We need a compact electric linear axis for the catalogue, sold without a motor. It's for labs and small machine builders who put together test rigs, dispensers and pick-and-place units and fit their own drive. Plan on 3,000 a year. It's a middle-priced product: it should feel like a proper machine component, but cost counts. Stroke is 300 mm, speed 500 mm/s, thrust 400 N, and it should accelerate 26 kg at 15 m/s² on the level. Customers' motors give 1 N m and run up to 3,000 rpm. I want repeatability within 0.05 mm and 5,000 km of life at full thrust.

The slide has to stand 1,850 N at the tool face, from above or sideways. Keep it under 3.5 kg and within 550 mm long with the shaft, 80 mm wide and 75 mm high. People will mount it flat, on its side, upright or overhead. The inside must be closed to IP40. Greasing, and changing whatever wears in the seal, must be possible without taking the axis apart.

It has to fit our existing size 70 motor kits, in line and parallel: 38 H7 recess 2.5 deep, 6 h7 shaft with 8 mm usable and its tip 14 mm out from the face, four M5 holes on 29 across by 36 high. The parallel kit pulls the shaft sideways with up to 220 N. Our tool plates want four M5 on 90 x 20 and two 5 H7 pin holes 20 apart. Customers fasten axes with M5 slot nuts and use standard 8 mm T-slot switches. As for making it, we machine and assemble in house, and have the usual suppliers for castings, forgings, sheet metal, mouldings, extrusions, turned parts, heat treatment, plating and catalogue motion components.

## Design

Coordinates: x runs from the motor face, y across from the shaft's axis, z up from the base.

**What the numbers demand**

1. Speed fixes the travel per turn: 500 mm/s at 50 turns a second is 10 mm. Thrust then needs 400 × 0.010 / 2π = 0.64 N m, or 0.71 N m at 90% efficiency. Speeding up the screw itself adds about 0.07 N m, which leaves about 0.2 of the motor's 1 N m for its own rotor, the coupling and the seals.
2. A 26 kg load at 15 m/s² takes 390 N. The moving parts, estimated at 0.37 kg, take 6 N. About 4 N is left for friction, which is thin.

**Screw or belt**

3. A toothed belt is cheaper and quicker, but 400 N from 1 N m means a pulley of 2.5 mm radius. A gearbox would bring cost and play. I take a rolled 12 x 10 ball screw with a low-play nut.
   - Life: (3,300 / 400)³ = 561 million turns, or 5,600 km.
   - Whirling: with a 10 mm root and 440 mm between bearings, about 6,300 rpm even if both ends could tilt freely.
   - It isn't self-locking, so an upright axis needs a motor with a brake.

**One rail beside the slot**

4. The nut must be joined to the slide through a slot. A rail centred over the screw would cover that slot and call for two slots and two seals. Rails on both sides of it add 530 g of steel and 85 g of carriages: 3.54 kg, over the limit before the profile grows. So one 17.5 mm rail lies at y 21.7, with two short carriages 62.5 mm apart.
5. The offset costs moments. At 400 N the guide sees 400 × 41.5 mm = 16.6 N m in pitch and 400 × 21.7 mm = 8.7 N m in yaw. Over 62.5 mm that is 266 N and 139 N a carriage, against a rating of 3.4 kN. A payload centred 60 mm above the tool face raises the first to 650 N.
6. Under the rail the profile has only 4 mm of metal, poor for screw threads. The rail therefore has no bolt holes. Its foot sits 4 mm deep in a groove, and both flanks are rolled into notches 0.7 mm deep. With 1,850 N sideways at the tool face, one flank holds about 1,850 × 21.7 / 17.5 = 2.3 kN. Over the 42 mm under the carriage blocks and the 2 mm high wedge this is 27 MPa in shear.

**Profile**

7. It is extruded in 6063-T6, 67.8 wide and 44 high, with hollow chambers to save mass. It has T-slots for M5 slot nuts in the base and both sides, and two switch slots in one sloping side. The die leaves the bore closed. The slot, band groove and rail groove are milled afterwards in one set-up, which keeps them parallel. The caps close the T-slots' ends, and slot nuts are wider than the 5.3 mm mouth, so each T-slot's lips are milled away over 20 mm near the far end.

**Thrust without side load**

8. The guide takes side loads and the screw only thrust. The nut is cylindrical, 22 mm, in a sleeve that runs in the 31 mm bore. It has 0.3 mm of room each way until the mounted screw has centred it; then a lock ring clamps it. A 3 mm pin stops it turning.
9. The driver's fin is 6 mm thick in a 7.5 mm slot. A bridge 6.2 mm thick and 49 mm long carries the thrust sideways to the slide. The thrust twists it with 400 × 25.2 mm = 10 N m, about 17 MPa in shear. The inner corner has a 3 mm radius; I estimate 60 to 70 MPa there, reversed at every stroke. Hence 6061-T6.

**Screw bearings**

10. The drive cap holds a double-row angular contact bearing, 8 x 22 x 11, with both rings clamped. The far end runs in a 608 whose outer ring can slide: over 30 K, aluminium and steel differ by about 0.14 mm in this length.
11. With a 220 N belt pull the journal sees 220 × 26.9 mm = 5.9 N m at the bearing's middle, or 118 MPa in 8 mm. If the bearing's contact angle is 30°, its equivalent load is 0.63 × 233 + 1.24 × 400 = 643 N, which gives 5,290 km. Small bearings of this kind also come with 25°: then 0.67 × 233 + 1.41 × 400 = 720 N gives only 3,770 km.

**Closing the slot in any attitude**

12. A steel band would need tension or magnets to stay in overhead. I use a stock polyurethane strip, 12.7 x 1, in a dovetail groove. The flanks overhang it by about 0.3 mm a side once their edges are broken.
13. Under the slide, acetal guides peel the strip out and lift it by 9.5 mm, over the bridge, and end covers press it back. At a 16 mm bend radius the strip is strained by 0.5 / 16 = 3%.
14. A spring clip and a set screw hold each end. The far cap has an inlet, so a new strip is threaded in from outside. Beside the strip it would leave (15.5 − 12.7) / 2 = 1.4 mm open on each side, enough for a 1 mm wire, so a soft plug shuts it. Between the carriages the slide's rail-side edge stands nearly 3 mm off the profile. A filler therefore sits there over the rail: its feet run 44.7 − 44 = 0.7 mm off the profile, and its ends stand (25.5 − 25) / 2 = 0.25 mm from the carriages, or 0.36 mm at the feet with the draft. It also covers a tool screw's hole that opens there.

**Ends of travel**

15. Length: 300 stroke + 100 slide + 37 caps + 3.6 buffers + 27.4 overrun = 468 mm. From full speed at 15 m/s² the slide stops in 8.3 mm, inside the 13.7 mm overrun at each end. The small buffers are for creeping contact, not a crash.

**Grease**

16. Three nipples sit in the slide. Each end nipple feeds its own carriage and the side one feeds the nut, through separate bores with an O-ring where each leaves the slide, so none can starve another. The axis has no cables or hoses of its own.

**How the pieces are made at 3,000 a year**

- Profile, slide, driver: own extrusions, then milled, drilled and anodised. The dies pay, and each long shape comes almost free.
- Caps: sawn from 6061 flat bar and milled. The motor recess, ring thread and bearing seat share one set-up, so they run true to each other.
- Lock rings, spacer: turned from free-cutting steel and blackened.
- Band guides, end covers, carriage filler: moulded in acetal, with draft; the covers' thick places are cored. Buffers, inlet plug: moulded in TPU.
- Band clips: laser cut and folded from 0.3 mm stainless spring steel.
- Bought: rail and carriages, screw and nut, bearings, circlip, lock nut, strip, nipples, gallery ball, seals, screws and dowels.

**Assembly**

1. Lay the rail in the profile and roll both flanks.
2. Plug and dowel the driver; insert the nut on its screw, then the pin and band guides.
3. Build the slide upside down: gallery ball, nipples, O-rings, filler, carriages, end covers, driver.
4. Run this unit onto the rail from the far end. The carriages steer the driver into the profile.
5. Fit the drive cap with its dowels, buffer, clip, bearing and lock ring, then the spacer and shaft nut. A key in the screw's far end holds it.
6. Run the slide to the drive end and tighten the nut's lock ring to 15 N m.
7. Press on the far bearing, fit its circlip, then the far cap with its dowels, buffer and clip.
8. Thread in the strip, tighten both set screws, plug the inlet, grease, and run the full stroke.

**Service:** grease through the nipples. To change the strip, take out the inlet plug, slacken two set screws and pull the strip out through the far cap; its tail lies 4 mm inside the inlet, so this takes fine pliers.

**Check against the brief**

| Target | Verdict |
|---|---|
| 300 mm stroke | Met, with 13.7 mm spare at each end |
| 500 mm/s at 3,000 rpm | Met |
| 400 N from 1 N m | Met, about 0.71 N m steady |
| 26 kg at 15 m/s² | To be tested; about 4 N left for friction. If wipers and strip drag more, the slide must get lighter or the axis be rated above 400 N |
| Repeatability 0.05 mm | To be tested |
| 5,000 km at full thrust | To be tested: by calculation the screw lasts 5,600 km, and the fixed bearing 5,290 km with full belt pull if its contact angle is 30°, but 3,770 km at 25°, so the supplier must confirm the angle or a stronger bearing go in; the driver's fatigue, the strip's wear and the guide's life under a tall payload are open |
| 1,850 N from above | Met as a standing load centred on the tool face, 925 N a carriage against 3.4 kN; missed for full life at full thrust, as 925 + 266 + 139 = 1,330 N gives (3,400 / 1,330)³ × 100 = 1,670 km. The wider rail described below must cure this too |
| 1,850 N sideways | Strength to be tested; missed as a continuous load |
| 220 N on the shaft | 118 MPa in the journal; fatigue at the thread to be tested |
| Under 3.5 kg | Met, 2.92 kg |
| 550 x 80 x 75 mm | Met, 483 x 69 x 64 mm with the inlet plug's 1 mm head |
| IP40 | To be tested. Between the carriages the filler leaves 0.7 mm over the profile, and the plug fills the far cap's inlet, so a 1 mm wire is stopped at both |
| Any attitude | Strip's hold overhead to be tested; upright needs a brake, and 400 N then lifts less than 16 kg at 15 m/s² |
| Grease and seal change | Met for grease and strip; missed for the acetal guides and end covers, which also rub and come out only with the slide off. Both must draw out endways once the strip is out; how they are then held has to be worked out |
| Motor, tool and switch fits | Met, with switches that go in from above, as the caps close their slots' ends |
| M5 slot nuts | Met: the slots fit them, and nuts up to 16 mm long go in through the opening in each slot with both caps on |
| Middle price | Not costed; piece prices at 3,000 a year have to be worked out |

The sideways limit is the price of a single rail. The force acts 17.7 mm above the side ball tracks, so 1,850 N rolls the guide with 33 N m. For 5,000 km I put its ratings, from 3.4 kN a carriage over 100 km, at 1,850 N sideways and, with half the rail's width as the lever, 1,850 × 0.00875 = 16 N m in roll. The two loads add up, so as drawn it takes only about 600 N there for full life without thrust: 600 / 1,850 + 600 × 0.0177 / 16 = 0.99. Full thrust puts 266 + 139 = 405 N on a carriage, which uses 405 / 925 = 0.44 of this and leaves about 340 N sideways. The 1,850 N needs a wider rail with carriages that together bear it, its 33 N m of roll and the thrust's moments at once for full life; what they add in mass, width and cost has to be worked out. On the slide they must add well under 4 / 15 = 0.27 kg, which would use up the 4 N left for friction. Tool screws may enter the slide by no more than 9 mm, or 7 mm on its middle line, or they press on the carriages.

**Rail load and trapped guides**

The model that follows still has the old rail and the old fastenings of guides and end covers. Both hold up its release, as each fails a line of the brief.

design.py (build123d, millimetres) builds the pieces and their assembly, and ends with product, the parts list, where each made piece names the folder of its shop programs. Its other words: bodies: what moves as one, the first standing still; joins: how the copies of a body hold; joints: a tree, each at 0 in the pose drawn; flexible: thin and springy; stops: copies that meet at the end of a range; couples: gears, screws, belts and cables; order: each copy with the way it comes from, and how far; show: about six seconds of the product at work; stands: false if it is held, hung or bolted down; mounted: what a wall, door or bench holds; set: formed after fitting; bends: pressed aside as the other moves; in_place: wound, tied or threaded where it sits; carries: the load of its use; yearly: how many are made in a year; spec: the ratings, loads, sizes and flows of such a product; tools: tool points with their payload; unit: two parts of one bought reducer or screw. Part 1 of 2:

FILE: design.py
"""Ball screw linear axis, size 70, with a recirculating ball guide. It is sold without a motor.

x runs along the profile from the motor face, y across from the screw toward the rail, z up from the base.
"""
import math

from build123d import *


# ---- The axis
STROKE = 300  # working stroke; the slide can overrun it by 13.7 at each end, up to the buffers
LENGTH = STROKE + 168
LEAD = 10  # right hand: 3,000 rpm give 500 mm/s, and 0.71 N m give 400 N
AXIS_Z = 22.5  # the screw above the base
SLIDE_X = 366.5
BREAK = 0.3  # chamfer on edges and at the mouths of holes
LEAD_IN = 0.5  # chamfer on seats, bosses and shaft ends

# ---- Screws, by thread: pitch, clearance hole, head, counterbore, key
PITCH = {1.6: 0.35, 2.5: 0.45, 3: 0.5, 4: 0.7, 5: 0.8}
CLEAR = {1.6: 1.8, 3: 3.4, 4: 4.5}
HEAD = {1.6: 3, 3: 5.5, 4: 7}
COUNTERBORE = {1.6: 3.2, 3: 6, 4: 8}
KEY = {1.6: 1.5, 3: 2.5, 4: 3}
SET_KEY = {2.5: 1.3}
DRILL_POINT, JIG_POINT = 140, 118  # carbide drills on the mill, steel drills in a jig

# ---- End caps
CAP_Y0, CAP_Y1, CAP_H = -30, 39, 50.5
CAP_Z0 = 0.3  # the caps stand clear of the machine's bed, so that the axis rests on its profile
CAP_SHOULDER_Y, CAP_SHOULDER_R, CAP_EDGE_R = -17, 25, 0.8
DRIVE_CAP_T, FAR_CAP_T = 21, 16
CAP_SCREWS = [(33.3, 31), (33.3, 6), (-24.3, 6), (-17.8, 30.5)]  # y, z
CAP_M, CAP_SINK = 4, 6.8  # the heads lie 0.3 under the floor of the motor's recess
DRIVE_SCREW_L, FAR_SCREW_L = 25, 20  # 10.8 of each lies in the profile
CAP_DOWELS, CAP_DOWEL_D, CAP_DOWEL_L, CAP_DOWEL_IN = [(33, 37.5), (-19.6, 3.4)], 3, 10, 6  # two dowels put each cap's bearing in line with the rail
BOSS_D, BOSS_L = 30, 3.5  # carries the fixed bearing's shoulder, clear of the profile's bore
# Motor face for the size 70 axial and parallel kits: recess 38 H7, shaft 6 h7, 4 x M5 on 29 x 36
RECESS_D, RECESS_DEEP = 38, 2.5
MOTOR_M, MOTOR_DY, MOTOR_DZ, MOTOR_THREAD, MOTOR_DEEP = 5, 29, 36, 12, 15
MOTOR_HOLES = [(i * MOTOR_DY / 2, AXIS_Z + k * MOTOR_DZ / 2) for i, k in ((1, 1), (1, -1), (-1, -1), (-1, 1))]
BUFFER_AT, BUFFER_D, BUFFER_H = (-13.5, 47.5), 4.4, 1.8
BUFFER_HOLE, BUFFER_HOLE_DEEP, BUFFER_STEM, BUFFER_STEM_L = 3, 5, 3.3, 4  # the soft stem is squeezed by a tenth
CLAMP_M, CLAMP_Y, CLAMP_IN, CLAMP_SCREW_L = 2.5, 5.7, 4, 5  # in the hole on top: a set screw over the band's clip
WINDOW_Y0, WINDOW_Y1, WINDOW_H, WINDOW_DEEP = -8.6, 11.5, 3, 7  # takes the band's end and its clip
INLET_W, INLET_H = 15.5, 2  # through the far cap: the band is threaded here into the closed axis
INLET_PLUG_L, INLET_PLUG_TIGHT, INLET_HEAD_T, INLET_HEAD_RIM = 2.5, 0.2, 1, 1.5  # the soft plug that shuts it is squeezed by a tenth of its height

# ---- Profile
PROFILE_X0, PROFILE_X1 = DRIVE_CAP_T, LENGTH - FAR_CAP_T
PROFILE_L = PROFILE_X1 - PROFILE_X0
PROFILE_Y0, PROFILE_Y1, PROFILE_H = -29.4, 38.4, 44
SLOPE, SLOPE_Z, BACK_SLOPE_Z = 25, 25, 36  # both upper sides lean in; where they begin
PROFILE_R = 0.5
BORE_D, WALL = 31, 2
PORT_D, PORT_SLIT, PORT_THREAD = 3.3, 1.9, 13  # screw channels at the core size of M4
PORT_OPENS = [180, 140, 42, -24]  # the way each channel's slit points
DOWEL_HOLE_D, DOWEL_HOLE_DEEP = CAP_DOWEL_D + 0.02, 6  # reamed in a jig that registers on the rail's groove
# Mounting slots: slot 5, for M5 slot nuts
T_MOUTH, T_LIP, T_WIDE, T_SIDE, T_DEEP = 5.3, 1.8, 12, 4.3, 6.35
SIDE_SLOT_Z = 20
BASE_SLOTS_Y = (-10.5, 19.5)
GATE_X, GATE_L, GATE_W, GATE_R, GATE_DEEP = 25, 20, T_WIDE + 0.4, 3, T_LIP + 1  # so far from the far end each slot's lips are milled away, to let nuts in
# Sensor slots: for 8 mm T-slot proximity switches; places are measured down the slope
SENSOR_SLOTS, SENSOR_MOUTH, SENSOR_LIP, SENSOR_WIDE, SENSOR_DEEP = (4.2, 12.6), 5.4, 1.1, 6.5, 4.5
CHAMBER_R = 1.2
CHAMBERS = [  # y, z; the wall round the bore is left standing in them
    [(3, 2.2), (11.4, 2.2), (11.4, 5), (14.8, 8.4), (30, 8.4), (30, 36), (3, 36)],
    [(-21.1, 8.4), (-6, 8.4), (-6, 27), (-21.1, 27)],
    [(-17.8, 34.3), (-9.3, 34.3), (-9.3, 41.7), (-14.4, 41.7)],
]
BAND_Y, SLOT_W = -0.5, 7.5  # the slot under the band
GROOVE_W, GROOVE_DEEP = 12, 2.5  # the band lies sunk in a groove
DOVETAIL = 76  # the groove's flanks overhang the band by 0.35 a side, and keep it in whichever way the axis is mounted
GROOVE_FLOOR_W = GROOVE_W + 2 * GROOVE_DEEP / math.tan(math.radians(DOVETAIL))
FLARE_ANGLE, GROOVE_FLARE, SLOT_FLARE = 30, 1.4, 0.8  # at the far end, where band and driver enter

# ---- Guide: a rail without bolt holes and two short carriages
RAIL_Y, RAIL_W, RAIL_Z0, RAIL_TOP, RAIL_SHOULDER = 21.7, 17.5, 40, 49.8, 49.2
RAIL_L = PROFILE_L - 1
RAIL_LEAD, RAIL_TAPER = 1.5, 0.92  # its ends taper, to lead the carriages' balls on
TOP_TRACK_Y, TOP_TRACK_R, SIDE_TRACK_Z, SIDE_TRACK_H, SIDE_TRACK_DEEP = 6, 0.9, 46.3, 2.8, 1
NOTCH_Z, NOTCH_H, NOTCH_DEEP = 42.3, 2, 0.7  # on both sides of the rail's foot; both flanks of the groove are rolled into them
ROLL_DEEP = 0.5  # the rollers' tracks along the rail
ROLL_W = NOTCH_H * NOTCH_DEEP / ROLL_DEEP
CARRIAGE_X, CARRIAGE_L, CARRIAGE_BLOCK_L, CARRIAGE_W = 31.25, 37, 21, 30
CARRIAGE_Z0, CARRIAGE_TOP, CARRIAGE_PLAY = 44.7, 55, 0.15
CARRIAGE_M, CARRIAGE_DX, CARRIAGE_DY, CARRIAGE_THREAD, CARRIAGE_SCREW_L = 3, 12, 21.4, 5.5, 10
WIPER_M, WIPER_Y, WIPER_Z, WIPER_SINK, WIPER_SCREW_L, WIPER_THREAD = 1.6, 12, 47.6, 4.5, 6, 3.2  # screws of the carriages' end caps
CARRIAGE_SCREWS = [(s * CARRIAGE_X + i * CARRIAGE_DX / 2, RAIL_Y + k * CARRIAGE_DY / 2) for s in (-1, 1) for i in (-1, 1) for k in (-1, 1)]

# ---- Slide
SLIDE_L, SLIDE_Y0, SLIDE_Y1, SLIDE_Z0, SLIDE_TOP = 100, -19.6, 39, 44.7, 64
FACE_Y0, FACE_STEP, SLIDE_SHOULDER_Y, SLIDE_SHOULDER_R = 4, 1, -4.5, 32
SKIRT_T, SKIRT_Z = 2, 45.3
CHANNEL_W, CHANNEL_TOP = 8.8, 56.8
SEAT_Y0 = RAIL_Y - CARRIAGE_W / 2  # the carriages' datum shoulder
TUNNEL_Y0, TUNNEL_Y1, TUNNEL_TOP = -7, -3, 52.3  # its sloping wall, from foot to roof
CARRIAGE_SINK = 3.5
FILLER_L, FILLER_W, FILLER_WALL, FILLER_PEG_Y = 25, 26, 2, 11  # between the carriages: keeps a 1 mm wire out
# Tool face: 6 x M5, and two 5 H7 holes for centring pins
LOAD_M, LOAD_DX, LOAD_DY, ROW_PITCH = 5, 90, 20, 10
LOAD_HOLES = [(i * LOAD_DX / 2, RAIL_Y + k * LOAD_DY / 2) for i in (-1, 1) for k in (-1, 1)] + [(i * ROW_PITCH, RAIL_Y) for i in (-0.5, 1.5)]
PIN_D, PIN_DEEP = 5, 3.6
PIN_HOLES = [(i * ROW_PITCH, RAIL_Y) for i in (-1.5, 0.5)]
FLAG_M, FLAG_DX, FLAG_Z, FLAG_THREAD, FLAG_DEEP = 4, 56, 52.3, 6, 8  # for the switch flag
BAND_POCKET_L, HEAD_POCKET_L, HEAD_POCKET_Y, POCKET_R = 84, 50, -17.8, 2.2
BAND_POCKET_Y, EAR_POCKET_Y, EAR_POCKET_TOP = -7.4, -13.4, 51.5

# ---- Grease: each end nipple feeds its own carriage and the side nipple the ball nut, by closed bores with an O-ring at each joint
END_NIPPLE_AT, SIDE_NIPPLE_X, SIDE_NIPPLE_Z = (-7.8, 55.2), -40, 49.5
NIPPLE_D, NIPPLE_H, NIPPLE_SINK_D = 6, 1.5, 7
NIPPLE_SHANK, NIPPLE_SHANK_L, NIPPLE_SEAT_DEEP, NIPPLE_TIGHT = 5, 3, 5, 0.05  # the drive-in shank, and how much larger it is than its seat
SEAL_BORE, SEAL_CORD, SEAL_SQUEEZED = 3, 1, 0.75  # O-rings
SEAL_D = SEAL_BORE + 2 * SEAL_CORD
WAY_D, WAY_DEEP = 2.5, 4.3  # the slanted bores, and the port from the gallery down to the driver
OIL_X, OIL_Y, OIL_TOP = CARRIAGE_X - (CARRIAGE_L + CARRIAGE_BLOCK_L) / 4, RAIL_Y - 12, 58.2  # over the port on each carriage's inner end cap
OIL_D, OIL_DEEP, END_CAP_GAP = 2, 3.7, 0.1  # that port; the end caps stand back from the steel block
GALLERY_AT, GALLERY_D, GALLERY_L = (-8.4, 55.6), 3, 42  # the nut's way along the slide, drilled from the near nipple's seat
BALL_D, BALL_TIGHT, BALL_DEEP, BALL_SEAT_DEEP = 3.5, 0.05, 9, 9.8  # a ball, pressed in up to a step, shuts the gallery off from that nipple
SIDE_BORE_D, SIDE_BORE_FROM, SIDE_BORE_TO = 1.5, (-40.8, 47.6), (-36.5, 55)  # x, z: slants up from the side nipple to the gallery
FEED_X, FEED_Y, FEED_D, FEED_Z = -8, -10.1, 2.05, 46.7  # down the driver's head, across it and down its fin
PLUG_M, PLUG_L, PLUG_SINK, PLUG_THREAD = 2.5, 3, 0.2, 4.3  # a screwed plug in each of the two open ends

# ---- Ball screw 12 x 10 and its bearings
SCREW_D, JOURNAL_D, SHAFT_D, SHAFT_OUT, SHAFT_L, SHAFT_PITCH = 12, 8, 6, 14, 8, 1
SHAFT_NUT_X, SHAFT_NUT_AF, SHAFT_NUT_HEX, SHAFT_NUT_H = 3.1, 13, 5.5, 7.5  # DIN 980
HOLD_KEY, HOLD_DEEP = 4, 5  # a hexagon socket in the screw's far end holds it while the shaft nut is tightened to 8 N m
RING_X, RING_M, RING_PITCH, RING_BORE = 3.4, 26, 1, 13
RING_T, RING_NOSE_D, RING_NOSE_L = 8, 24.6, 3.7  # a plain nose reaches past the tap's lead, so that the ring's thread stays in full thread
RING_RELIEF_D, RING_RELIEF, RING_PCD, RING_PIN, RING_PIN_DEEP = 18.6, 0.4, 19.5, 2, 2.5  # clears the inner ring; holes for a pin wrench
RING_EDGE, TAP_ROOM, RING_DRAW = 0.7, 1.5 * RING_PITCH, 0.5  # its thread's chamfers; core hole past the tap; what the ring clamps stands proud of that hole's floor
BEARING_D, INNER_RING_D, FIXED_W, FLOATING_W, SHOULDER_D = 22, 12.5, 11, 7, 18
FIXED_X = RING_X + RING_T
CORE_X = FIXED_X + RING_DRAW
FLOATING_X, FLOATING_DEEP = PROFILE_X1 + 1, 11.5
THREAD_X0, JOURNAL_OVER = FIXED_X + FIXED_W, 2.5
JOURNAL_TIGHT = 0.007  # the far journal, k5 in the floating bearing
SPACER_BORE, SPACER_L = 8.1, FIXED_X - SHAFT_NUT_X
CIRCLIP_T, CIRCLIP_GROOVE_D, CIRCLIP_GROOVE_W = 0.8, 7.6, 0.9  # DIN 471 8 x 0.8
NUT_BALL_D = 2.5  # the nut's balls, in two circuits of one turn each
TRACK_D, TRACK_DEEP, TRACK_X0 = NUT_BALL_D + 0.1, 0.4 * NUT_BALL_D, THREAD_X0 + 2  # the screw's groove
NUT_D, NUT_L, NUT_X0, NUT_BORE = 22, 24, -15, SCREW_D + 0.4
NUT_WIPER_D, NUT_WIPER_T, NUT_WIPER_PLAY = 19, 1, 0.05
RETURN_L, RETURN_W, RETURN_DEEP, RETURN_DX = 8, 5, 3.7, LEAD  # the two moulded deflectors in the nut's wall
NUT_PORT_X, NUT_WAY_DEEP = NUT_X0 + NUT_L / 2, 1  # the nut's grease port opens on the land between its circuits; a groove leads there from the driver's bore
# A lock ring clamps the nut on the sleeve's shoulder, without end play, once the mounted screw has centred it: the guide takes the side loads, the screw the thrust
NUT_FLOAT = 0.3  # the nut's room to each side, until the ring is tightened
NUT_ROOM_D, NUT_X1 = NUT_D + 2 * NUT_FLOAT, NUT_X0 + NUT_L
NUT_CORE_X = NUT_X1 - RING_DRAW
KEY_X, KEY_D, KEY_L, KEY_TOP = 3, 3, 8, 40  # a pin, pressed down the fin to the foot of a wider hole, takes the nut's torque
KEY_SEAT_D = KEY_D - 0.02  # reamed under size: only its fit holds the pin against the grease, and when the axis hangs overhead
KEYWAY_L, KEYWAY_W, KEYWAY_DEEP = 6, KEY_D + 0.05, 2

# ---- Driver: a sleeve round the nut, a fin through the slot, a bridge under the band and a head in the slide
DRIVER_L = 49  # fin, bridge and head; only the sleeve is cut back, to let a key reach the screws
SLEEVE_D, SLEEVE_L, SLEEVE_LEAD, SLEEVE_LEAD_ARC = 29.6, 34, 0.8, 300
FIN_T, FIN_R, FIN_Z0 = 6, 1, 38.5
BRIDGE_Z0, BRIDGE_TOP, BRIDGE_R = 44.6, 50.8, 3  # the thrust twists it with 10 N m, reversed at every stroke; no corner sees more than three quarters of the alloy's fatigue strength
HEAD_Y0, HEAD_Y1, HEAD_MID = -17, BAND_POCKET_Y, -13
DRIVER_M, DRIVER_DX, DRIVER_SINK, DRIVER_SCREW_L, DRIVER_THREAD, DRIVER_DEEP = 3, 41, 3.2, 10, 6.3, 7.5
DRIVER_DOWEL_D, DRIVER_DOWEL_L, DRIVER_DOWEL_DX, DRIVER_DOWEL_IN, DRIVER_DOWEL_DEEP = 4, 10, 27, 5.5, 6  # both holes are blind, so a dowel can't drop onto the profile
PEG_X, PEG_D, PEG_TIGHT, PEG_L, PEG_HOLE_DEEP = 18.5, 3, 0.1, 4.5, 5.5  # a peg is longer than the room over the band, so a slack guide stays in

# ---- Cover band. Under the slide it runs in a closed channel, as a wave that travels along: a guide peels it out of its groove,
# it slides between the driver's bridge and the slide's roof, and an end cover presses it home again
BAND_W, BAND_T = 12.7, 1  # a stock strip, half an inch wide; its edges lie under the groove's flanks
BAND_Z0 = PROFILE_H - GROOVE_DEEP
BAND_X0 = PROFILE_X0 - WINDOW_DEEP  # its leading end stops on the floor of the drive cap's window
BAND_SKIVE, BAND_CORNER = 60, 2  # that end is skived from below, and its corners are cut off
BAND_X1 = LENGTH - 4  # its tail lies in the far cap, 8 past the set screw: the band may be 4 too short, or 1.5 too long before it meets the inlet's plug
BAND_R, BAND_ANGLE, BAND_CREST, BAND_PLAY = 16, 38, DRIVER_L / 2, 0.2  # the wave
BAND_LIFT = BRIDGE_TOP + BAND_PLAY - BAND_Z0
BAND_RAMP = (BAND_LIFT - 2 * BAND_R * (1 - math.cos(math.radians(BAND_ANGLE)))) / math.sin(math.radians(BAND_ANGLE))
BAND_FOOT = BAND_CREST + 2 * BAND_R * math.sin(math.radians(BAND_ANGLE)) + BAND_RAMP * math.cos(math.radians(BAND_ANGLE))
GUIDE_W, GUIDE_T, GUIDE_PLAY, GUIDE_X0, RIB_L, RIB_Z0 = 5, 1.2, 0.2, 15, 19, 40
GUIDE_X1, GUIDE_RUN_OUT = 47, 18  # its nose runs out at this slope, 0.8 under the band's seat
DECK_Z, DECK_R = BRIDGE_TOP - GUIDE_T, 2  # the guides' seats: their decks lie flush with the bridge
CLIP_T, CLIP_W, CLIP_BASE, CLIP_PAD, CLIP_R = 0.3, 6, 16, 6, 2.5
CLIP_GAP, CLIP_FOLD_Y = WINDOW_H - 2 * CLIP_T, WINDOW_Y1 - WINDOW_H / 2
CLIP_LEAN, CLIP_BITE = 10, 0.1  # the set screw bends the upper leg down until its pad lies flat; each jaw bites so far into the band
CLIP_FREE = 7.5  # free, the leg stands so many degrees higher: it rests under the window's roof, and the band passes with 0.7 to spare
CLIP_LEG = (CLIP_GAP - BAND_T + 2 * CLIP_BITE - (CLIP_GAP + CLIP_T) * (1 - math.cos(math.radians(CLIP_LEAN)))) / math.sin(math.radians(CLIP_LEAN))
WINDOW_Z0 = BAND_Z0 + CLIP_BITE - CLIP_T
CLAMP_TIP_Z = WINDOW_Z0 + WINDOW_H - (CLIP_FOLD_Y - CLAMP_Y - CLAMP_M / 3) * math.tan(math.radians(CLIP_LEAN))

# ---- End covers of the slide: they close its tunnel; a tongue leads the band down, and a shoe presses it into its groove
COVER_L, COVER_NOSE, COVER_PLAY, COVER_WALL, CORE_R, DRAFT = 8.7, 3.2, 0.2, 1.6, 0.5, 0.6
COVER_X = SLIDE_L / 2 - COVER_NOSE
COVER_Z0 = PROFILE_H + 0.4  # runs clear of the profile's top, which is left as extruded
SHOE_W, SHOE_PLAY, SHOE_LEAD, SHOE_RISE = 11, 0.1, 2, 0.7
SHOE_Z = BAND_Z0 + BAND_T + SHOE_PLAY
TONGUE_T, TONGUE_X0, TONGUE_TOP, TONGUE_RUN_OUT = 2, 25, 53.4, 15  # its tip runs out into a slot in the slide's roof, so that a band's end can't butt on it
TONGUE_SLOT_W, TONGUE_SLOT_TOP = TONGUE_T + 1, TONGUE_TOP + 0.1
EAR_Y, EAR_TOP = -11.3, EAR_POCKET_TOP - 0.1  # the ear lies behind the slide's end wall
EAR_POCKET_W = COVER_L - COVER_NOSE + 0.3
EAR_POCKET_X = COVER_X - EAR_POCKET_W / 2
COVER_SCREW_AT, COVER_SCREW_D, COVER_SCREW_L = (-8.7, 48.5), 2.2, 6.5
COVER_PILOT, COVER_CLEAR, COVER_SINK_D, COVER_SINK = 1.7, 2.5, 5, 2  # the head lies 0.2 under the end face, which alone meets the buffer

LOW = (Align.CENTER, Align.CENTER, Align.MIN)
HIGH = (Align.CENTER, Align.CENTER, Align.MAX)


def lean(height):
    """How far a sloping side comes in over that height."""
    return height * math.tan(math.radians(SLOPE))


def drop(radius, run):
    """How far a rounded shoulder falls over that run."""
    return radius - math.sqrt(radius**2 - run**2)


def face_at(point, normal):
    """A place on a face, with z pointing out of the metal."""
    return Plane(point, z_dir=normal).location


def bore(d, depth, mouth=0.0, point=0):
    """The room of a hole that goes down from z = 0, with a chamfer at its mouth and a drill's point of that angle."""
    tip = d / 2 / math.tan(math.radians(point / 2)) if point else 0
    rim = [(d / 2 + mouth, 0), (d / 2, -mouth)] if mouth else [(d / 2, 0)]
    with BuildPart(mode=Mode.PRIVATE) as room:
        with BuildSketch(Plane.XZ):
            Polygon((0, 0), *rim, (d / 2, -depth), (0, -depth - tip), align=None)
        revolve(axis=Axis.Z)
    return room.part


def slanted(start, end, d):
    """The room of a hole that is drilled from start to end."""
    return face_at(start, start - end) * bore(d, (end - start).length, point=JIG_POINT)


def cut_holes(places, *rooms):
    """Takes these rooms out of the part that is being built, at each place."""
    for room in rooms:
        add([place * room for place in places], mode=Mode.SUBTRACT)


def tapped(m, thread, depth):
    """A blind tapped hole: the thread at its major diameter, and the core drill under it."""
    return bore(m, thread, BREAK), bore(m - PITCH[m], depth, point=DRILL_POINT)


# ======== Profile

def profile_section():
    """The extruded section, with the bore closed: the slot and the grooves for band and rail are cut afterwards."""
    top_y = PROFILE_Y0 + lean(PROFILE_H - SLOPE_Z)
    down = Vector(-math.sin(math.radians(SLOPE)), -math.cos(math.radians(SLOPE)))
    bevel = T_DEEP - T_SIDE
    t_slot = [(T_MOUTH / 2, -1), (T_MOUTH / 2, T_LIP), (T_WIDE / 2, T_LIP), (T_WIDE / 2, T_SIDE), (T_WIDE / 2 - bevel, T_DEEP)]
    sensor = [(SENSOR_MOUTH / 2, -1), (SENSOR_MOUTH / 2, SENSOR_LIP), (SENSOR_WIDE / 2, SENSOR_LIP + 0.55), (SENSOR_WIDE / 2, SENSOR_DEEP)]
    with BuildSketch() as chambers:
        for corners in CHAMBERS:
            Polygon(*corners, align=None)
        with Locations(Location((0, AXIS_Z), 90)):
            Circle(BORE_D / 2 + WALL, mode=Mode.SUBTRACT)
        fillet(chambers.vertices(), CHAMBER_R)
    with BuildSketch() as section:
        Polygon((PROFILE_Y0, 0), (PROFILE_Y1, 0), (PROFILE_Y1, BACK_SLOPE_Z), (PROFILE_Y1 - lean(PROFILE_H - BACK_SLOPE_Z), PROFILE_H),
                (top_y, PROFILE_H), (PROFILE_Y0, SLOPE_Z), align=None)
        with Locations(*[(y, 0) for y in BASE_SLOTS_Y], Location((PROFILE_Y0, SIDE_SLOT_Z), -90), Location((PROFILE_Y1, SIDE_SLOT_Z), 90)):
            Polygon(*t_slot, *[(-u, v) for u, v in reversed(t_slot)], align=None, mode=Mode.SUBTRACT)
        with Locations(*[Location(Vector(top_y, PROFILE_H) + down * s, -90 - SLOPE) for s in SENSOR_SLOTS]):
            Polygon(*sensor, *[(-u, v) for u, v in reversed(sensor)], align=None, mode=Mode.SUBTRACT)
        fillet(section.vertices(), PROFILE_R)
        with Locations((0, AXIS_Z)):
            Circle(BORE_D / 2, mode=Mode.SUBTRACT)
        add(chambers.sketch, mode=Mode.SUBTRACT)
        with Locations(*[Location(at, way) for at, way in zip(CAP_SCREWS, PORT_OPENS)]):
            Circle(PORT_D / 2, mode=Mode.SUBTRACT)
            Rectangle(7, PORT_SLIT, align=(Align.MIN, Align.CENTER), mode=Mode.SUBTRACT)
    return section.sketch


def flare(wide, more):
    """The corners of a lead-in that opens a slot of that width by more on each side, at the profile's far end."""
    start = PROFILE_L - more / math.tan(math.radians(FLARE_ANGLE))
    return [(start, BAND_Y - wide / 2), (PROFILE_L, BAND_Y - wide / 2 - more), (PROFILE_L, BAND_Y + wide / 2 + more), (start, BAND_Y + wide / 2)]


def make_profile(rolled=True):
    """Rolled: with both flanks of the rail's groove rolled into the rail's foot."""
    section, mouth = profile_section(), GROOVE_W / 2 + BREAK
    with BuildPart() as profile:
        with BuildSketch(Plane.YZ):
            add(section)
            with Locations((BAND_Y, PROFILE_H)):  # the band's groove with its broken edges, and the driver's slot
                Trapezoid(GROOVE_FLOOR_W, GROOVE_DEEP, DOVETAIL, align=(Align.CENTER, Align.MAX), mode=Mode.SUBTRACT)
                Polygon((mouth, 0), (-mouth, 0), (1 - mouth, -1), (mouth - 1, -1), align=None, mode=Mode.SUBTRACT)
                Rectangle(SLOT_W, PROFILE_H - AXIS_Z, align=(Align.CENTER, Align.MAX), mode=Mode.SUBTRACT)
            with Locations((RAIL_Y, PROFILE_H)):
                Rectangle(RAIL_W, 2 * (PROFILE_H - RAIL_Z0), mode=Mode.SUBTRACT)
            for s in (-1, 1) if rolled else ():
                flank = RAIL_Y + s * RAIL_W / 2
                Polygon(*[(flank, NOTCH_Z + NOTCH_H / 2), (flank - s * NOTCH_DEEP, NOTCH_Z), (flank, NOTCH_Z - NOTCH_H / 2)][::s], align=None)
                Polygon(*[(flank, PROFILE_H), (flank, PROFILE_H - ROLL_DEEP), (flank + s * ROLL_W, PROFILE_H)][::s], align=None, mode=Mode.SUBTRACT)
        extrude(amount=PROFILE_L)
        for wide, more, deep in ((GROOVE_W, GROOVE_FLARE, GROOVE_DEEP), (SLOT_W, SLOT_FLARE, PROFILE_H - AXIS_Z)):
            with BuildSketch(Plane.XY.offset(PROFILE_H - deep)):
                Polygon(*flare(wide, more), align=None)
            extrude(amount=deep, mode=Mode.SUBTRACT)
        for x, out in ((0, -1), (PROFILE_L, 1)):
            cut_holes([face_at((x, *at), (out, 0, 0)) for at in CAP_SCREWS], bore(CAP_M, PORT_THREAD, BREAK))
            cut_holes([face_at((x, *at), (out, 0, 0)) for at in CAP_DOWELS], bore(DOWEL_HOLE_D, DOWEL_HOLE_DEEP, BREAK, JIG_POINT))
        gates = [((y, 0), (0, 0, -1)) for y in BASE_SLOTS_Y] + [((y, SIDE_SLOT_Z), (0, s, 0)) for y, s in ((PROFILE_Y0, -1), (PROFILE_Y1, 1))]
        for at, out in gates:  # where slot nuts go in
            with BuildSketch(Plane((PROFILE_L - GATE_X, *at), x_dir=(1, 0, 0), z_dir=out)):
                RectangleRounded(GATE_L, GATE_W, GATE_R)
            extrude(amount=-GATE_DEEP, mode=Mode.SUBTRACT)
    return profile.part


# ======== End caps

def cap_outline():
    side_top = CAP_H - drop(CAP_SHOULDER_R, CAP_SHOULDER_Y - CAP_Y0)
    with BuildSketch() as outline:
        with BuildLine():
            Polyline((CAP_Y0, side_top), (CAP_Y0, CAP_Z0), (CAP_Y1, CAP_Z0), (CAP_Y1, CAP_H), (CAP_SHOULDER_Y, CAP_H))
            RadiusArc((CAP_SHOULDER_Y, CAP_H), (CAP_Y0, side_top), -CAP_SHOULDER_R)
        make_face()
        corners = outline.vertices().filter_by(lambda v: v.X < CAP_Y0 + 1 or v.X > CAP_Y1 - 1)
        fillet(corners, CAP_EDGE_R)
    return outline.sketch


def cap_body(outer, inner):
    """What both caps share; outer and inner are the x of its two faces."""
    way, outline = math.copysign(1, inner - outer), cap_outline()
    inward, outward, thick = (way, 0, 0), (-way, 0, 0), abs(inner - outer)
    with BuildPart() as cap:
        with BuildSketch(Plane.YZ.offset(min(outer, inner))):
            add(outline)
        extrude(amount=thick)
        chamfer(cap.faces().sort_by(Axis.X)[0 if way > 0 else -1].edges(), BREAK)
        cut_holes([face_at((outer, *at), outward) for at in CAP_SCREWS], bore(COUNTERBORE[CAP_M], CAP_SINK, BREAK), bore(CLEAR[CAP_M], thick))
        cut_holes([face_at((inner, *at), inward) for at in CAP_DOWELS], bore(CAP_DOWEL_D, CAP_DOWEL_IN + 1, BREAK, DRILL_POINT))
        cut_holes([face_at((inner, *BUFFER_AT), inward)], bore(BUFFER_HOLE, BUFFER_HOLE_DEEP, BREAK, DRILL_POINT))
        with BuildSketch(Plane.YZ.offset(inner)):  # window for the band
            with Locations(((WINDOW_Y0 + WINDOW_Y1) / 2, WINDOW_Z0 + WINDOW_H / 2)):
                SlotOverall(WINDOW_Y1 - WINDOW_Y0, WINDOW_H)
        extrude(amount=-way * WINDOW_DEEP, mode=Mode.SUBTRACT)
        cut_holes([Location((inner - way * CLAMP_IN, CLAMP_Y, CAP_H))], bore(CLAMP_M, CAP_H - WINDOW_Z0 - 1))
    return cap.part


def make_drive_cap():
    body, out = cap_body(0, DRIVE_CAP_T), (-1, 0, 0)
    with BuildPart() as cap:
        add(body)
        with Locations(face_at((DRIVE_CAP_T, 0, AXIS_Z), (1, 0, 0))):
            Cylinder(BOSS_D / 2, BOSS_L, align=LOW)
        chamfer(cap.faces().sort_by(Axis.X)[-1].edges(), LEAD_IN)
        cut_holes([face_at((0, 0, AXIS_Z), out)], bore(RECESS_D, RECESS_DEEP, LEAD_IN), bore(RING_M, CORE_X - TAP_ROOM),
                  bore(RING_M - RING_PITCH, CORE_X), bore(BEARING_D, THREAD_X0), bore(SHOULDER_D, DRIVE_CAP_T + BOSS_L))
        cut_holes([face_at((RECESS_DEEP, 0, AXIS_Z), out)], bore(RING_M, 1, BREAK))
        cut_holes([face_at((CORE_X, 0, AXIS_Z), out)], bore(BEARING_D, 1, LEAD_IN))
        cut_holes([face_at((0, *at), out) for at in MOTOR_HOLES], *tapped(MOTOR_M, MOTOR_THREAD, MOTOR_DEEP))
    return cap.part


def make_far_cap():
    body = cap_body(FAR_CAP_T, 0)
    with BuildPart() as cap:
        add(body)  # its outer face is like the drive cap's, but without the motor's recess
        cut_holes([face_at((0, 0, AXIS_Z), (-1, 0, 0))], bore(BEARING_D, FLOATING_DEEP, LEAD_IN))
        with BuildSketch(Plane.YZ.offset(FAR_CAP_T)):
            with Locations((BAND_Y, BAND_Z0 + INLET_H / 2)):
                SlotOverall(INLET_W, INLET_H)
        extrude(amount=WINDOW_DEEP - FAR_CAP_T, mode=Mode.SUBTRACT)
        inlet = cap.faces().sort_by(Axis.X)[-1].inner_wires().sort_by(Axis.Z)[-1]
        chamfer(inlet.edges(), LEAD_IN)
    return cap.part


def make_buffer():
    with BuildPart() as buffer:
        Cylinder(BUFFER_D / 2, BUFFER_H, align=LOW)
        fillet(buffer.edges().sort_by(Axis.Z)[-1], 0.6)
        Cylinder(BUFFER_STEM / 2, BUFFER_STEM_L, align=HIGH)
        chamfer(buffer.edges().sort_by(Axis.Z)[0], LEAD_IN)
    return buffer.part


def make_inlet_plug():
    """Shuts the far cap's inlet; x = 0 is the cap's outer face."""
    with BuildPart() as plug:
        with BuildSketch(Plane.YZ):
            SlotOverall(INLET_W + 2 * INLET_HEAD_RIM, INLET_H + 2 * INLET_HEAD_RIM)
        extrude(amount=INLET_HEAD_T)
        with BuildSketch(Plane.YZ):
            SlotOverall(INLET_W + INLET_PLUG_TIGHT, INLET_H + INLET_PLUG_TIGHT)
        extrude(amount=-INLET_PLUG_L)
        chamfer(plug.faces().sort_by(Axis.X)[0].edges(), BREAK)
    return plug.part


def make_lock_ring():
    """One clamps the fixed bearing's outer ring, one the ball nut."""
    nose, thread = RING_NOSE_D / 2, RING_M / 2
    with BuildPart() as ring:
        with BuildSketch(Plane.XZ):
            Polygon((0, 0), (nose - BREAK, 0), (nose, BREAK), (nose, RING_NOSE_L), (thread, RING_NOSE_L + RING_EDGE), (thread, RING_T - RING_EDGE),
                    (thread - RING_EDGE, RING_T), (0, RING_T), align=None)
        revolve(axis=Axis.Z)
        cut_holes([Location((0, 0, RING_T))], bore(RING_BORE, RING_T, BREAK))
        Cylinder(RING_RELIEF_D / 2, RING_RELIEF, align=LOW, mode=Mode.SUBTRACT)
        cut_holes([Location((s * RING_PCD / 2, 0, RING_T)) for s in (-1, 1)], bore(RING_PIN, RING_PIN_DEEP, point=JIG_POINT))
    return ring.part


def make_spacer():
    """Between the shaft nut and the fixed bearing's inner ring; it runs in the lock ring as a gap seal."""
    with BuildPart() as spacer:
        Cylinder(INNER_RING_D / 2, SPACER_L, align=LOW)
        chamfer(spacer.edges().filter_by(GeomType.CIRCLE), BREAK)
        cut_holes([Location((0, 0, SPACER_L))], bore(SPACER_BORE, SPACER_L, BREAK))
    return spacer.part


# ======== Slide and driver; x = 0 is the slide's middle

def slide_section(stock=0.0):
    """The extruded section. Stock is what the die leaves on the tool face, the carriages' seats and their shoulder."""
    deck, top, seat, shoulder = SLIDE_TOP - FACE_STEP, SLIDE_TOP + stock, CARRIAGE_TOP - stock, SEAT_Y0 + stock
    side_top, skirt = deck - drop(SLIDE_SHOULDER_R, SLIDE_SHOULDER_Y - SLIDE_Y0), SLIDE_Y1 - SKIRT_T
    with BuildSketch() as section:
        with BuildLine():
            Polyline((SLIDE_Y0, side_top), (SLIDE_Y0, SLIDE_Z0), (TUNNEL_Y0, SLIDE_Z0), (TUNNEL_Y1, TUNNEL_TOP), (shoulder, TUNNEL_TOP), (shoulder, seat),
                     (RAIL_Y - CHANNEL_W / 2, seat), (RAIL_Y - CHANNEL_W / 2, CHANNEL_TOP), (RAIL_Y + CHANNEL_W / 2, CHANNEL_TOP), (RAIL_Y + CHANNEL_W / 2, seat),
                     (skirt, seat), (skirt, SKIRT_Z), (SLIDE_Y1, SKIRT_Z), (SLIDE_Y1, top), (FACE_Y0, top), (FACE_Y0, deck), (SLIDE_SHOULDER_Y, deck))
            RadiusArc((SLIDE_SHOULDER_Y, deck), (SLIDE_Y0, side_top), -SLIDE_SHOULDER_R)
        make_face()
        fillet(section.vertices().filter_by(lambda v: v.X < SLIDE_Y0 + 1 or v.Y < SKIRT_Z + 1), PROFILE_R)
    return section.sketch


def side_bore():
    """Where the side nipple's slanted bore starts and ends."""
    (x0, z0), (x1, z1) = SIDE_BORE_FROM, SIDE_BORE_TO
    return Vector(x0, SLIDE_Y0, z0), Vector(x1, GALLERY_AT[0], z1)


def carriage_bore(s):
    """The same for the bore from the middle of the nipple's seat at that end to its carriage's port."""
    return Vector(s * (SLIDE_L - NIPPLE_H - NIPPLE_SEAT_DEEP) / 2, *END_NIPPLE_AT), Vector(s * OIL_X, OIL_Y, OIL_TOP)


def make_slide():
    section, end, under, side = slide_section(), SLIDE_L / 2, (0, 0, -1), (0, -1, 0)
    nipple_seat = bore(NIPPLE_SINK_D, NIPPLE_H), bore(NIPPLE_SHANK, NIPPLE_SEAT_DEEP)
    pockets = [(0, BAND_POCKET_L, BAND_POCKET_Y, TUNNEL_TOP), (0, HEAD_POCKET_L, HEAD_POCKET_Y, TUNNEL_TOP),
               *[(s * EAR_POCKET_X, EAR_POCKET_W, EAR_POCKET_Y, EAR_POCKET_TOP) for s in (-1, 1)]]
    with BuildPart() as slide:
        with BuildSketch(Plane.YZ):
            add(section)
        extrude(amount=end, both=True)
        # tool face
        cut_holes([Location((*at, SLIDE_TOP)) for at in CARRIAGE_SCREWS], bore(COUNTERBORE[CARRIAGE_M], CARRIAGE_SINK), bore(CLEAR[CARRIAGE_M], SLIDE_TOP - CARRIAGE_TOP))
        cut_holes([Location((*at, SLIDE_TOP)) for at in LOAD_HOLES], bore(LOAD_M, SLIDE_TOP - CARRIAGE_TOP, BREAK))
        cut_holes([Location((*at, SLIDE_TOP)) for at in PIN_HOLES], bore(PIN_D, PIN_DEEP, BREAK))
        # underside: room for the lifted band, the driver's head, and the covers' ears and tongues
        for x, length, y, roof in pockets:
            with BuildSketch(Plane.XY.offset(roof)):
                with Locations((x, y)):
                    RectangleRounded(length, POCKET_R - y, POCKET_R, align=(Align.CENTER, Align.MIN))
            extrude(amount=SLIDE_Z0 - roof, mode=Mode.SUBTRACT)
        with BuildSketch(Plane.XY.offset(TUNNEL_TOP)):
            with Locations(*[(s * (TONGUE_X0 + COVER_X) / 2, BAND_Y) for s in (-1, 1)]):
                SlotCenterToCenter(COVER_X - TONGUE_X0, TONGUE_SLOT_W)
        extrude(amount=TONGUE_SLOT_TOP - TUNNEL_TOP, mode=Mode.SUBTRACT)
        cut_holes([face_at((s * DRIVER_DX / 2, HEAD_MID, TUNNEL_TOP), under) for s in (-1, 1)], *tapped(DRIVER_M, DRIVER_THREAD, DRIVER_DEEP))
        cut_holes([face_at((s * DRIVER_DOWEL_DX / 2, HEAD_MID, TUNNEL_TOP), under) for s in (-1, 1)], bore(DRIVER_DOWEL_D, DRIVER_DOWEL_DEEP, BREAK, DRILL_POINT))
        cut_holes([face_at((0, RAIL_Y + s * FILLER_PEG_Y, CARRIAGE_TOP), under) for s in (-1, 1)], bore(PEG_D, PEG_HOLE_DEEP, BREAK, DRILL_POINT))
        # grease ways to the carriages
        cut_holes([face_at((SIDE_NIPPLE_X, SLIDE_Y0, SIDE_NIPPLE_Z), side), *[face_at((s * end, *END_NIPPLE_AT), (s, 0, 0)) for s in (-1, 1)]], *nipple_seat)
        add([slanted(*carriage_bore(s), WAY_D) for s in (-1, 1)], mode=Mode.SUBTRACT)
        cut_holes([face_at((s * OIL_X, OIL_Y, CARRIAGE_TOP), under) for s in (-1, 1)],
                  bore(SEAL_D, SEAL_SQUEEZED - END_CAP_GAP), bore(OIL_D, OIL_DEEP, point=DRILL_POINT))
        # and to the ball nut
        add(slanted(*side_bore(), SIDE_BORE_D), mode=Mode.SUBTRACT)
        cut_holes([face_at((-end, *GALLERY_AT), (-1, 0, 0))], bore(BALL_D - BALL_TIGHT, BALL_SEAT_DEEP, point=JIG_POINT), bore(GALLERY_D, GALLERY_L, point=JIG_POINT))
        cut_holes([face_at((FEED_X, FEED_Y, TUNNEL_TOP), under)], bore(SEAL_D, SEAL_SQUEEZED), bore(WAY_D, WAY_DEEP, point=DRILL_POINT))
        # cover screws and flag holes
        cut_holes([face_at((s * end, *COVER_SCREW_AT), (s, 0, 0)) for s in (-1, 1)], bore(COVER_SINK_D, COVER_SINK), bore(COVER_CLEAR, COVER_NOSE + 1))
        cut_holes([face_at((s * FLAG_DX / 2, SLIDE_Y0, FLAG_Z), side) for s in (-1, 1)], *tapped(FLAG_M, FLAG_THREAD, FLAG_DEEP))
    return slide.part


def make_carriage_filler():
    """Stands over the rail between the carriages, pegged to the slide. x = 0 is the slide's middle, y = 0 the rail's."""
    with BuildPart() as filler:
        with BuildSketch(Plane.XY.offset(CARRIAGE_TOP)):
            Rectangle(FILLER_L, FILLER_W)
        extrude(amount=CARRIAGE_Z0 - CARRIAGE_TOP, taper=DRAFT)
        with BuildSketch(Plane.XY.offset(CARRIAGE_Z0)):
            Rectangle(2 * FILLER_L, FILLER_W - 2 * FILLER_WALL)
        extrude(amount=CARRIAGE_TOP - FILLER_WALL - CARRIAGE_Z0, taper=DRAFT, mode=Mode.SUBTRACT)
        with Locations(*[(0, s * FILLER_PEG_Y, CARRIAGE_TOP) for s in (-1, 1)]):
            Cylinder((PEG_D + PEG_TIGHT) / 2, PEG_L, align=LOW)
        chamfer(filler.edges().filter_by(GeomType.CIRCLE).group_by(Axis.Z)[-1], 0.4)
    return filler.part


def driver_section(stock=0.0, hole=SHOULDER_D):
    """The extruded section. Stock is what the die leaves on the head's face."""
    fin0, fin1 = BAND_Y - FIN_T / 2, BAND_Y + FIN_T / 2
    with BuildSketch() as section:
        with Locations((0, AXIS_Z)):
            Circle(SLEEVE_D / 2)
        Polygon((fin1, AXIS_Z), (fin1, BRIDGE_TOP), (HEAD_Y1, BRIDGE_TOP), (HEAD_Y1, TUNNEL_TOP + stock), (HEAD_Y0, TUNNEL_TOP + stock), (HEAD_Y0, BRIDGE_Z0),
                (fin0, BRIDGE_Z0), (fin0, AXIS_Z), align=None)
        fillet(section.vertices().filter_by(lambda v: AXIS_Z + 1 < v.Y < BRIDGE_Z0 - 1), FIN_R)
        fillet(section.vertices().sort_by_distance((fin0, BRIDGE_Z0))[0], BRIDGE_R)
        fillet(section.vertices().sort_by_distance((HEAD_Y1, BRIDGE_TOP))[0], FIN_R)
        fillet([section.vertices().sort_by_distance(at)[0] for at in ((fin1, BRIDGE_TOP), (HEAD_Y0, BRIDGE_Z0))], PROFILE_R)
        with Locations((0, AXIS_Z)):
            Circle(hole / 2, mode=Mode.SUBTRACT)
    return section.sketch


def make_driver():
    section, end, rim = driver_section(), SLEEVE_L / 2, SLEEVE_D / 2
    with BuildPart() as driver:
        with BuildSketch(Plane.YZ):
            add(section)
        extrude(amount=DRIVER_L / 2, both=True)
        with BuildSketch(Plane.XZ):  # the sleeve is cut back, and its rims lead it into the profile
            with Locations((end, FIN_Z0)):
                RectangleRounded(DRIVER_L / 2, FIN_Z0, FIN_R, align=(Align.MIN, Align.MAX))
            mirror(about=Plane.YZ)
        extrude(amount=SLEEVE_D, both=True, mode=Mode.SUBTRACT)
        with BuildSketch(Plane(Location((0, 0, AXIS_Z), (270 - SLEEVE_LEAD_ARC / 2, 0, 0)))):
            Polygon((end, rim - SLEEVE_LEAD), (end, rim + 0.2), (end - SLEEVE_LEAD - 0.2, rim + 0.2), align=None)
            mirror(about=Plane.YZ)
        revolve(axis=Axis((0, 0, AXIS_Z), (1, 0, 0)), revolution_arc=SLEEVE_LEAD_ARC, mode=Mode.SUBTRACT)
        # the lock ring's thread, and the nut's room
        cut_holes([face_at((end, 0, AXIS_Z), (1, 0, 0))], bore(RING_M, end - NUT_CORE_X - TAP_ROOM, BREAK), bore(RING_M - RING_PITCH, end - NUT_CORE_X))
        cut_holes([face_at((NUT_CORE_X, 0, AXIS_Z), (1, 0, 0))], bore(NUT_ROOM_D, NUT_CORE_X - NUT_X0, BREAK))
        # the head's screws and dowels
        cut_holes([face_at((s * DRIVER_DX / 2, HEAD_MID, BRIDGE_Z0), (0, 0, -1)) for s in (-1, 1)], bore(COUNTERBORE[DRIVER_M], DRIVER_SINK), bore(CLEAR[DRIVER_M], TUNNEL_TOP - BRIDGE_Z0))
        cut_holes([Location((s * DRIVER_DOWEL_DX / 2, HEAD_MID, TUNNEL_TOP)) for s in (-1, 1)], bore(DRIVER_DOWEL_D, DRIVER_DOWEL_DEEP, BREAK, DRILL_POINT))
        # on the fin: the guides' seats and pegs, and the nut's pin
        with BuildSketch(Plane.XY.offset(DECK_Z)):
            with Locations((GUIDE_X0 - DECK_R, BAND_Y - GUIDE_W / 2 - GUIDE_PLAY)):
                RectangleRounded(DRIVER_L / 2, 2 * FIN_T, DECK_R, align=Align.MIN)
            mirror(about=Plane.YZ)
        extrude(amount=BRIDGE_TOP - DECK_Z, mode=Mode.SUBTRACT)
        cut_holes([Location((s * PEG_X, BAND_Y, DECK_Z)) for s in (-1, 1)], bore(PEG_D, PEG_HOLE_DEEP, BREAK, DRILL_POINT))
        cut_holes([Location((KEY_X, BAND_Y, BRIDGE_TOP))], bore(CLEAR[KEY_D], BRIDGE_TOP - KEY_TOP, BREAK, DRILL_POINT), bore(KEY_SEAT_D, BRIDGE_TOP - AXIS_Z))
        # the grease's way
        cut_holes([Location((FEED_X, FEED_Y, TUNNEL_TOP))], bore(FEED_D, TUNNEL_TOP - FEED_Z, point=DRILL_POINT))
        cut_holes([face_at((FEED_X, HEAD_Y0, FEED_Z), (0, -1, 0))], bore(PLUG_M, PLUG_THREAD), bore(FEED_D, BAND_Y - HEAD_Y0, point=JIG_POINT))
        cut_holes([Location((FEED_X, BAND_Y, BRIDGE_TOP))], bore(PLUG_M, PLUG_THREAD), bore(FEED_D, BRIDGE_TOP - AXIS_Z))
    return driver.part


def nose_outline(inset=0.0):
    """The corners of an end cover's nose, which fills the slide's tunnel."""
    slope = (TUNNEL_Y1 - TUNNEL_Y0) / (TUNNEL_TOP - SLIDE_Z0)
    low, high, side = COVER_Z0 + inset, TUNNEL_TOP - inset, SEAT_Y0 - COVER_PLAY - inset
    foot, roof = (TUNNEL_Y0 + COVER_PLAY + inset + slope * (z - SLIDE_Z0) for z in (low, high))
    return (foot, low), (side, low), (side, high), (roof, high)


def make_end_cover(end=1):
    """End: 1 at the slide's far end, -1 at the drive end. x = 0 is the front of its ear, which bears on the slide's end wall."""
    side, back, boss = SEAT_Y0 - COVER_PLAY, COVER_L - COVER_NOSE, COVER_SCREW_AT[0] + COVER_SCREW_D + 0.4
    nose, core_z0 = nose_outline(), SHOE_Z + 2.8
    shoe = [(BAND_Y - SHOE_W / 2, COVER_Z0), (BAND_Y - SHOE_W / 2, SHOE_Z), (BAND_Y + SHOE_W / 2, SHOE_Z), (BAND_Y + SHOE_W / 2, COVER_Z0)]
    channel = band_strip(-BAND_LIFT, BAND_T / 2 + SHOE_PLAY, first=TONGUE_RUN_OUT)
    with BuildPart() as cover:
        with BuildSketch(Plane.YZ):
            Polygon(nose[0], *shoe, *nose[1:], align=None)
        extrude(amount=COVER_NOSE, taper=DRAFT)
        with BuildSketch(Plane.YZ):
            Polygon((EAR_Y, COVER_Z0), *shoe, (side, COVER_Z0), (side, EAR_TOP), (EAR_Y, EAR_TOP), align=None)
        extrude(amount=-back, taper=DRAFT)
        with BuildSketch(Plane.YZ):  # the tongue
            with Locations((BAND_Y, TONGUE_TOP)):
                Rectangle(TONGUE_T, TONGUE_TOP - SHOE_Z - BREAK, align=(Align.CENTER, Align.MAX))
        extrude(amount=TONGUE_X0 - COVER_X, taper=DRAFT)
        with BuildSketch(Plane.XZ):  # the band's way under tongue and shoe, and the shoe's lead-in
            with Locations((-COVER_X, 0)):
                add(channel)
            Polygon((COVER_NOSE - SHOE_LEAD, SHOE_Z), (COVER_NOSE, SHOE_Z), (COVER_NOSE, SHOE_Z + SHOE_RISE), align=None)
        extrude(amount=BAND_W, both=True, mode=Mode.SUBTRACT)
        # cored from behind on both sides of the tongue: up to the slide's end wall, and on into the nose
        beside = TONGUE_T / 2 + BREAK
        for y0, y1, floor in ((boss, BAND_Y - beside, -COVER_WALL / 2), (BAND_Y + beside, side - COVER_WALL, COVER_NOSE - COVER_WALL)):
            with BuildSketch(Plane.YZ.offset(-back)):
                with Locations((y0, core_z0)):
                    RectangleRounded(y1 - y0, EAR_TOP - COVER_WALL - core_z0, 0.8, align=Align.MIN)
            extrude(amount=back + floor, taper=1, mode=Mode.SUBTRACT)
            fillet(cover.edges().filter_by_position(Axis.X, floor - 0.01, floor + 0.01).filter_by_position(Axis.Y, y0, y1).filter_by_position(Axis.Z, core_z0, EAR_TOP - COVER_WALL), CORE_R)
        cut_holes([face_at((0, *COVER_SCREW_AT), (1, 0, 0))], bore(COVER_PILOT, back))
        if end < 0:
            mirror(about=Plane.YZ, mode=Mode.REPLACE)
    return cover.part


def make_near_cover():
    return make_end_cover(-1)


def make_far_cover():
    return make_end_cover(1)


# ======== Cover band

def band_line(above, first=0, last=0, end=SLIDE_L / 2):
    """The wave's middle line from the slide's middle out to x = end, shifted up by above; drawn in x, z. First and last: the slopes at which it runs out straight."""
    over, under, low = BAND_R + above, BAND_R - above, BAND_Z0 + BAND_T / 2
    crest, upper = (Vector(BAND_CREST, low + BAND_LIFT - BAND_R) + Vector(0, over).rotate(Axis.Z, -slope) for slope in (first, BAND_ANGLE))
    lower, foot = (Vector(BAND_FOOT, low + BAND_R) - Vector(0, under).rotate(Axis.Z, -slope) for slope in (BAND_ANGLE, last))
    with BuildLine(mode=Mode.PRIVATE) as line:
        Line((0, crest.Y + crest.X * math.tan(math.radians(first))), crest)
        RadiusArc(crest, upper, over)
        Line(upper, lower)
        RadiusArc(lower, foot, -under)
        Line(foot, (end, foot.Y - (end - foot.X) * math.tan(math.radians(last))))
    return line.wire()


def band_strip(low, high, **run_out):
    """The face between two such lines."""
    lines = band_line(low, **run_out), band_line(high, **run_out)
    with BuildSketch() as strip:
        with BuildLine():
            add(lines)
            Line(lines[0] @ 0, lines[1] @ 0)
            Line(lines[0] @ 1, lines[1] @ 1)
        make_face()
    return strip.sketch


def make_band():
    """A straight strip, drawn as it lies with the slide in this place; x = 0 is the slide's middle."""
    head, half = BAND_X0 - SLIDE_X, BAND_T / 2
    behind, ahead = (band_strip(-half, half, end=end) for end in (-head, BAND_X1 - SLIDE_X))
    with BuildPart() as band:
        with BuildSketch(Plane.XZ):
            add(behind)
            mirror(about=Plane.YZ, mode=Mode.REPLACE)
            add(ahead)
            Polygon((head, BAND_Z0), (head + BAND_T * math.tan(math.radians(BAND_SKIVE)), BAND_Z0), (head, BAND_Z0 + BAND_T), align=None, mode=Mode.SUBTRACT)
        extrude(amount=BAND_W / 2, both=True)
        with BuildSketch(Plane.XY.offset(BAND_Z0)):
            Polygon((head, BAND_W / 2 - BAND_CORNER), (head + 2 * BAND_CORNER, BAND_W / 2), (head, BAND_W / 2), align=None)
            mirror(about=Plane.XZ)
        extrude(amount=BAND_T, mode=Mode.SUBTRACT)
    return band.part


def make_band_guide():
    """A ramp that reaches into the slot under the band, peels it out of its groove and lifts it over the driver's bridge."""
    top = -BAND_T / 2 - BAND_PLAY
    deck, beneath = band_strip(top - GUIDE_T, top, last=GUIDE_RUN_OUT), band_strip(-1.5 * BAND_LIFT, top - GUIDE_T / 2, last=GUIDE_RUN_OUT)
    with BuildPart() as rib:
        with BuildSketch(Plane.XY.offset(RIB_Z0)):
            with Locations((DRIVER_L / 2 + GUIDE_PLAY, 0)):
                Rectangle(RIB_L, GUIDE_T, align=(Align.MIN, Align.CENTER))
        extrude(amount=DECK_Z + GUIDE_T - RIB_Z0, taper=-DRAFT)
        with BuildSketch(Plane.XZ):
            add(beneath)
        extrude(amount=GUIDE_W, both=True, mode=Mode.INTERSECT)
    with BuildPart() as guide:
        with BuildSketch(Plane.XZ):
            add(deck)
            with Locations((GUIDE_X0, 0)):
                Rectangle(GUIDE_X1 - GUIDE_X0, SLIDE_TOP, align=Align.MIN, mode=Mode.INTERSECT)
        extrude(amount=GUIDE_W / 2, both=True)
        add(rib.part)
        with Locations((PEG_X, 0, DECK_Z)):
            Cylinder((PEG_D + PEG_TIGHT) / 2, PEG_L, align=HIGH)
        chamfer(guide.edges().filter_by(GeomType.CIRCLE).filter_by(lambda e: e.is_closed).sort_by(Axis.Z)[0], 0.4)
    return guide.part


def make_band_clip():
    """Drawn as the set screw shuts it on the band's end. With the screw slack it springs open, and stays in the cap's window. Its origin lies under the fold."""
    inner, outer = CLIP_GAP / 2, CLIP_GAP / 2 + CLIP_T
    with BuildPart() as clip:
        with BuildSketch(Plane.YZ):
            with BuildLine():
                folds = [CenterArc((0, outer), r, -90, 180 + CLIP_LEAN) for r in (inner, outer)]
                legs = [Line(fold @ 1, fold @ 1 + (fold % 1) * CLIP_LEG) for fold in folds]
                knees = [JernArc(leg @ 1, leg % 1, r, -CLIP_LEAN) for leg, r in zip(legs, (outer, inner))]
                Polyline(knees[0] @ 1, *[knee @ 1 - Vector(CLIP_PAD, 0) for knee in knees], knees[1] @ 1)
                Polyline(folds[0] @ 0, (-CLIP_BASE, CLIP_T), (-CLIP_BASE, 0), folds[1] @ 0)
            make_face()
        extrude(amount=CLIP_W / 2, both=True)
        fillet(clip.edges().filter_by(lambda e: abs(e.length - CLIP_T) < 1e-3 and e.center().Y < -CLIP_LEG - CLIP_PAD / 2), CLIP_R)
    return clip.part

# ======== Bought: guide, ball screw, bearings, fittings and screws

def rail_section(play=0.0):
    """About the rail's middle. With play it is the room in a carriage."""
    w, shoulder, top = RAIL_W / 2 + play, RAIL_SHOULDER + play, RAIL_TOP + play
    with BuildSketch() as section:
        with BuildLine():
            Polyline((0, RAIL_Z0), (w - LEAD_IN, RAIL_Z0), (w, RAIL_Z0 + LEAD_IN), (w, NOTCH_Z - NOTCH_H / 2), (w - NOTCH_DEEP, NOTCH_Z), (w, NOTCH_Z + NOTCH_H / 2), (w, SIDE_TRACK_Z - SIDE_TRACK_H / 2))
            ThreePointArc((w, SIDE_TRACK_Z - SIDE_TRACK_H / 2), (w - SIDE_TRACK_DEEP, SIDE_TRACK_Z), (w, SIDE_TRACK_Z + SIDE_TRACK_H / 2))
            Polyline((w, SIDE_TRACK_Z + SIDE_TRACK_H / 2), (w, shoulder - BREAK), (w - BREAK, shoulder), (TOP_TRACK_Y + TOP_TRACK_R, shoulder))
            ThreePointArc((TOP_TRACK_Y + TOP_TRACK_R, shoulder), (TOP_TRACK_Y, shoulder - 0.3), (TOP_TRACK_Y - TOP_TRACK_R, top))
            Polyline((TOP_TRACK_Y - TOP_TRACK_R, top), (0, top), (0, RAIL_Z0))
        make_face()
        mirror(about=Plane.YZ)
    return section.sketch


def make_rail():
    section, straight = rail_section(), RAIL_L / 2 - RAIL_LEAD
    tip = scale(section, RAIL_TAPER, about=(0, (RAIL_Z0 + RAIL_TOP) / 2, 0))
    with BuildPart() as rail:
        with BuildSketch(Plane.YZ):
            add(section)
        extrude(amount=straight)
        for x, outline in ((straight, section), (RAIL_L / 2, tip)):
            with BuildSketch(Plane.YZ.offset(x)):
                add(outline)
        loft(ruled=True)
        mirror(about=Plane.YZ)
    return rail.part


def make_carriage():
    room = rail_section(CARRIAGE_PLAY)
    with BuildPart() as carriage:
        with BuildSketch(Plane.YZ) as section:
            with Locations((0, CARRIAGE_Z0)):
                Rectangle(CARRIAGE_W, CARRIAGE_TOP - CARRIAGE_Z0, align=(Align.CENTER, Align.MIN))
            chamfer(section.vertices(), BREAK)
            add(room, mode=Mode.SUBTRACT)
        extrude(amount=CARRIAGE_BLOCK_L / 2, both=True)
        with Locations((0, 0, CARRIAGE_TOP)), GridLocations(CARRIAGE_DX, CARRIAGE_DY, 2, 2):
            Hole(CARRIAGE_M / 2, CARRIAGE_THREAD)
        cut_holes([face_at((i * CARRIAGE_BLOCK_L / 2, k * WIPER_Y, WIPER_Z), (i, 0, 0)) for i in (-1, 1) for k in (-1, 1)], bore(WIPER_M, WIPER_THREAD))
    return carriage.part
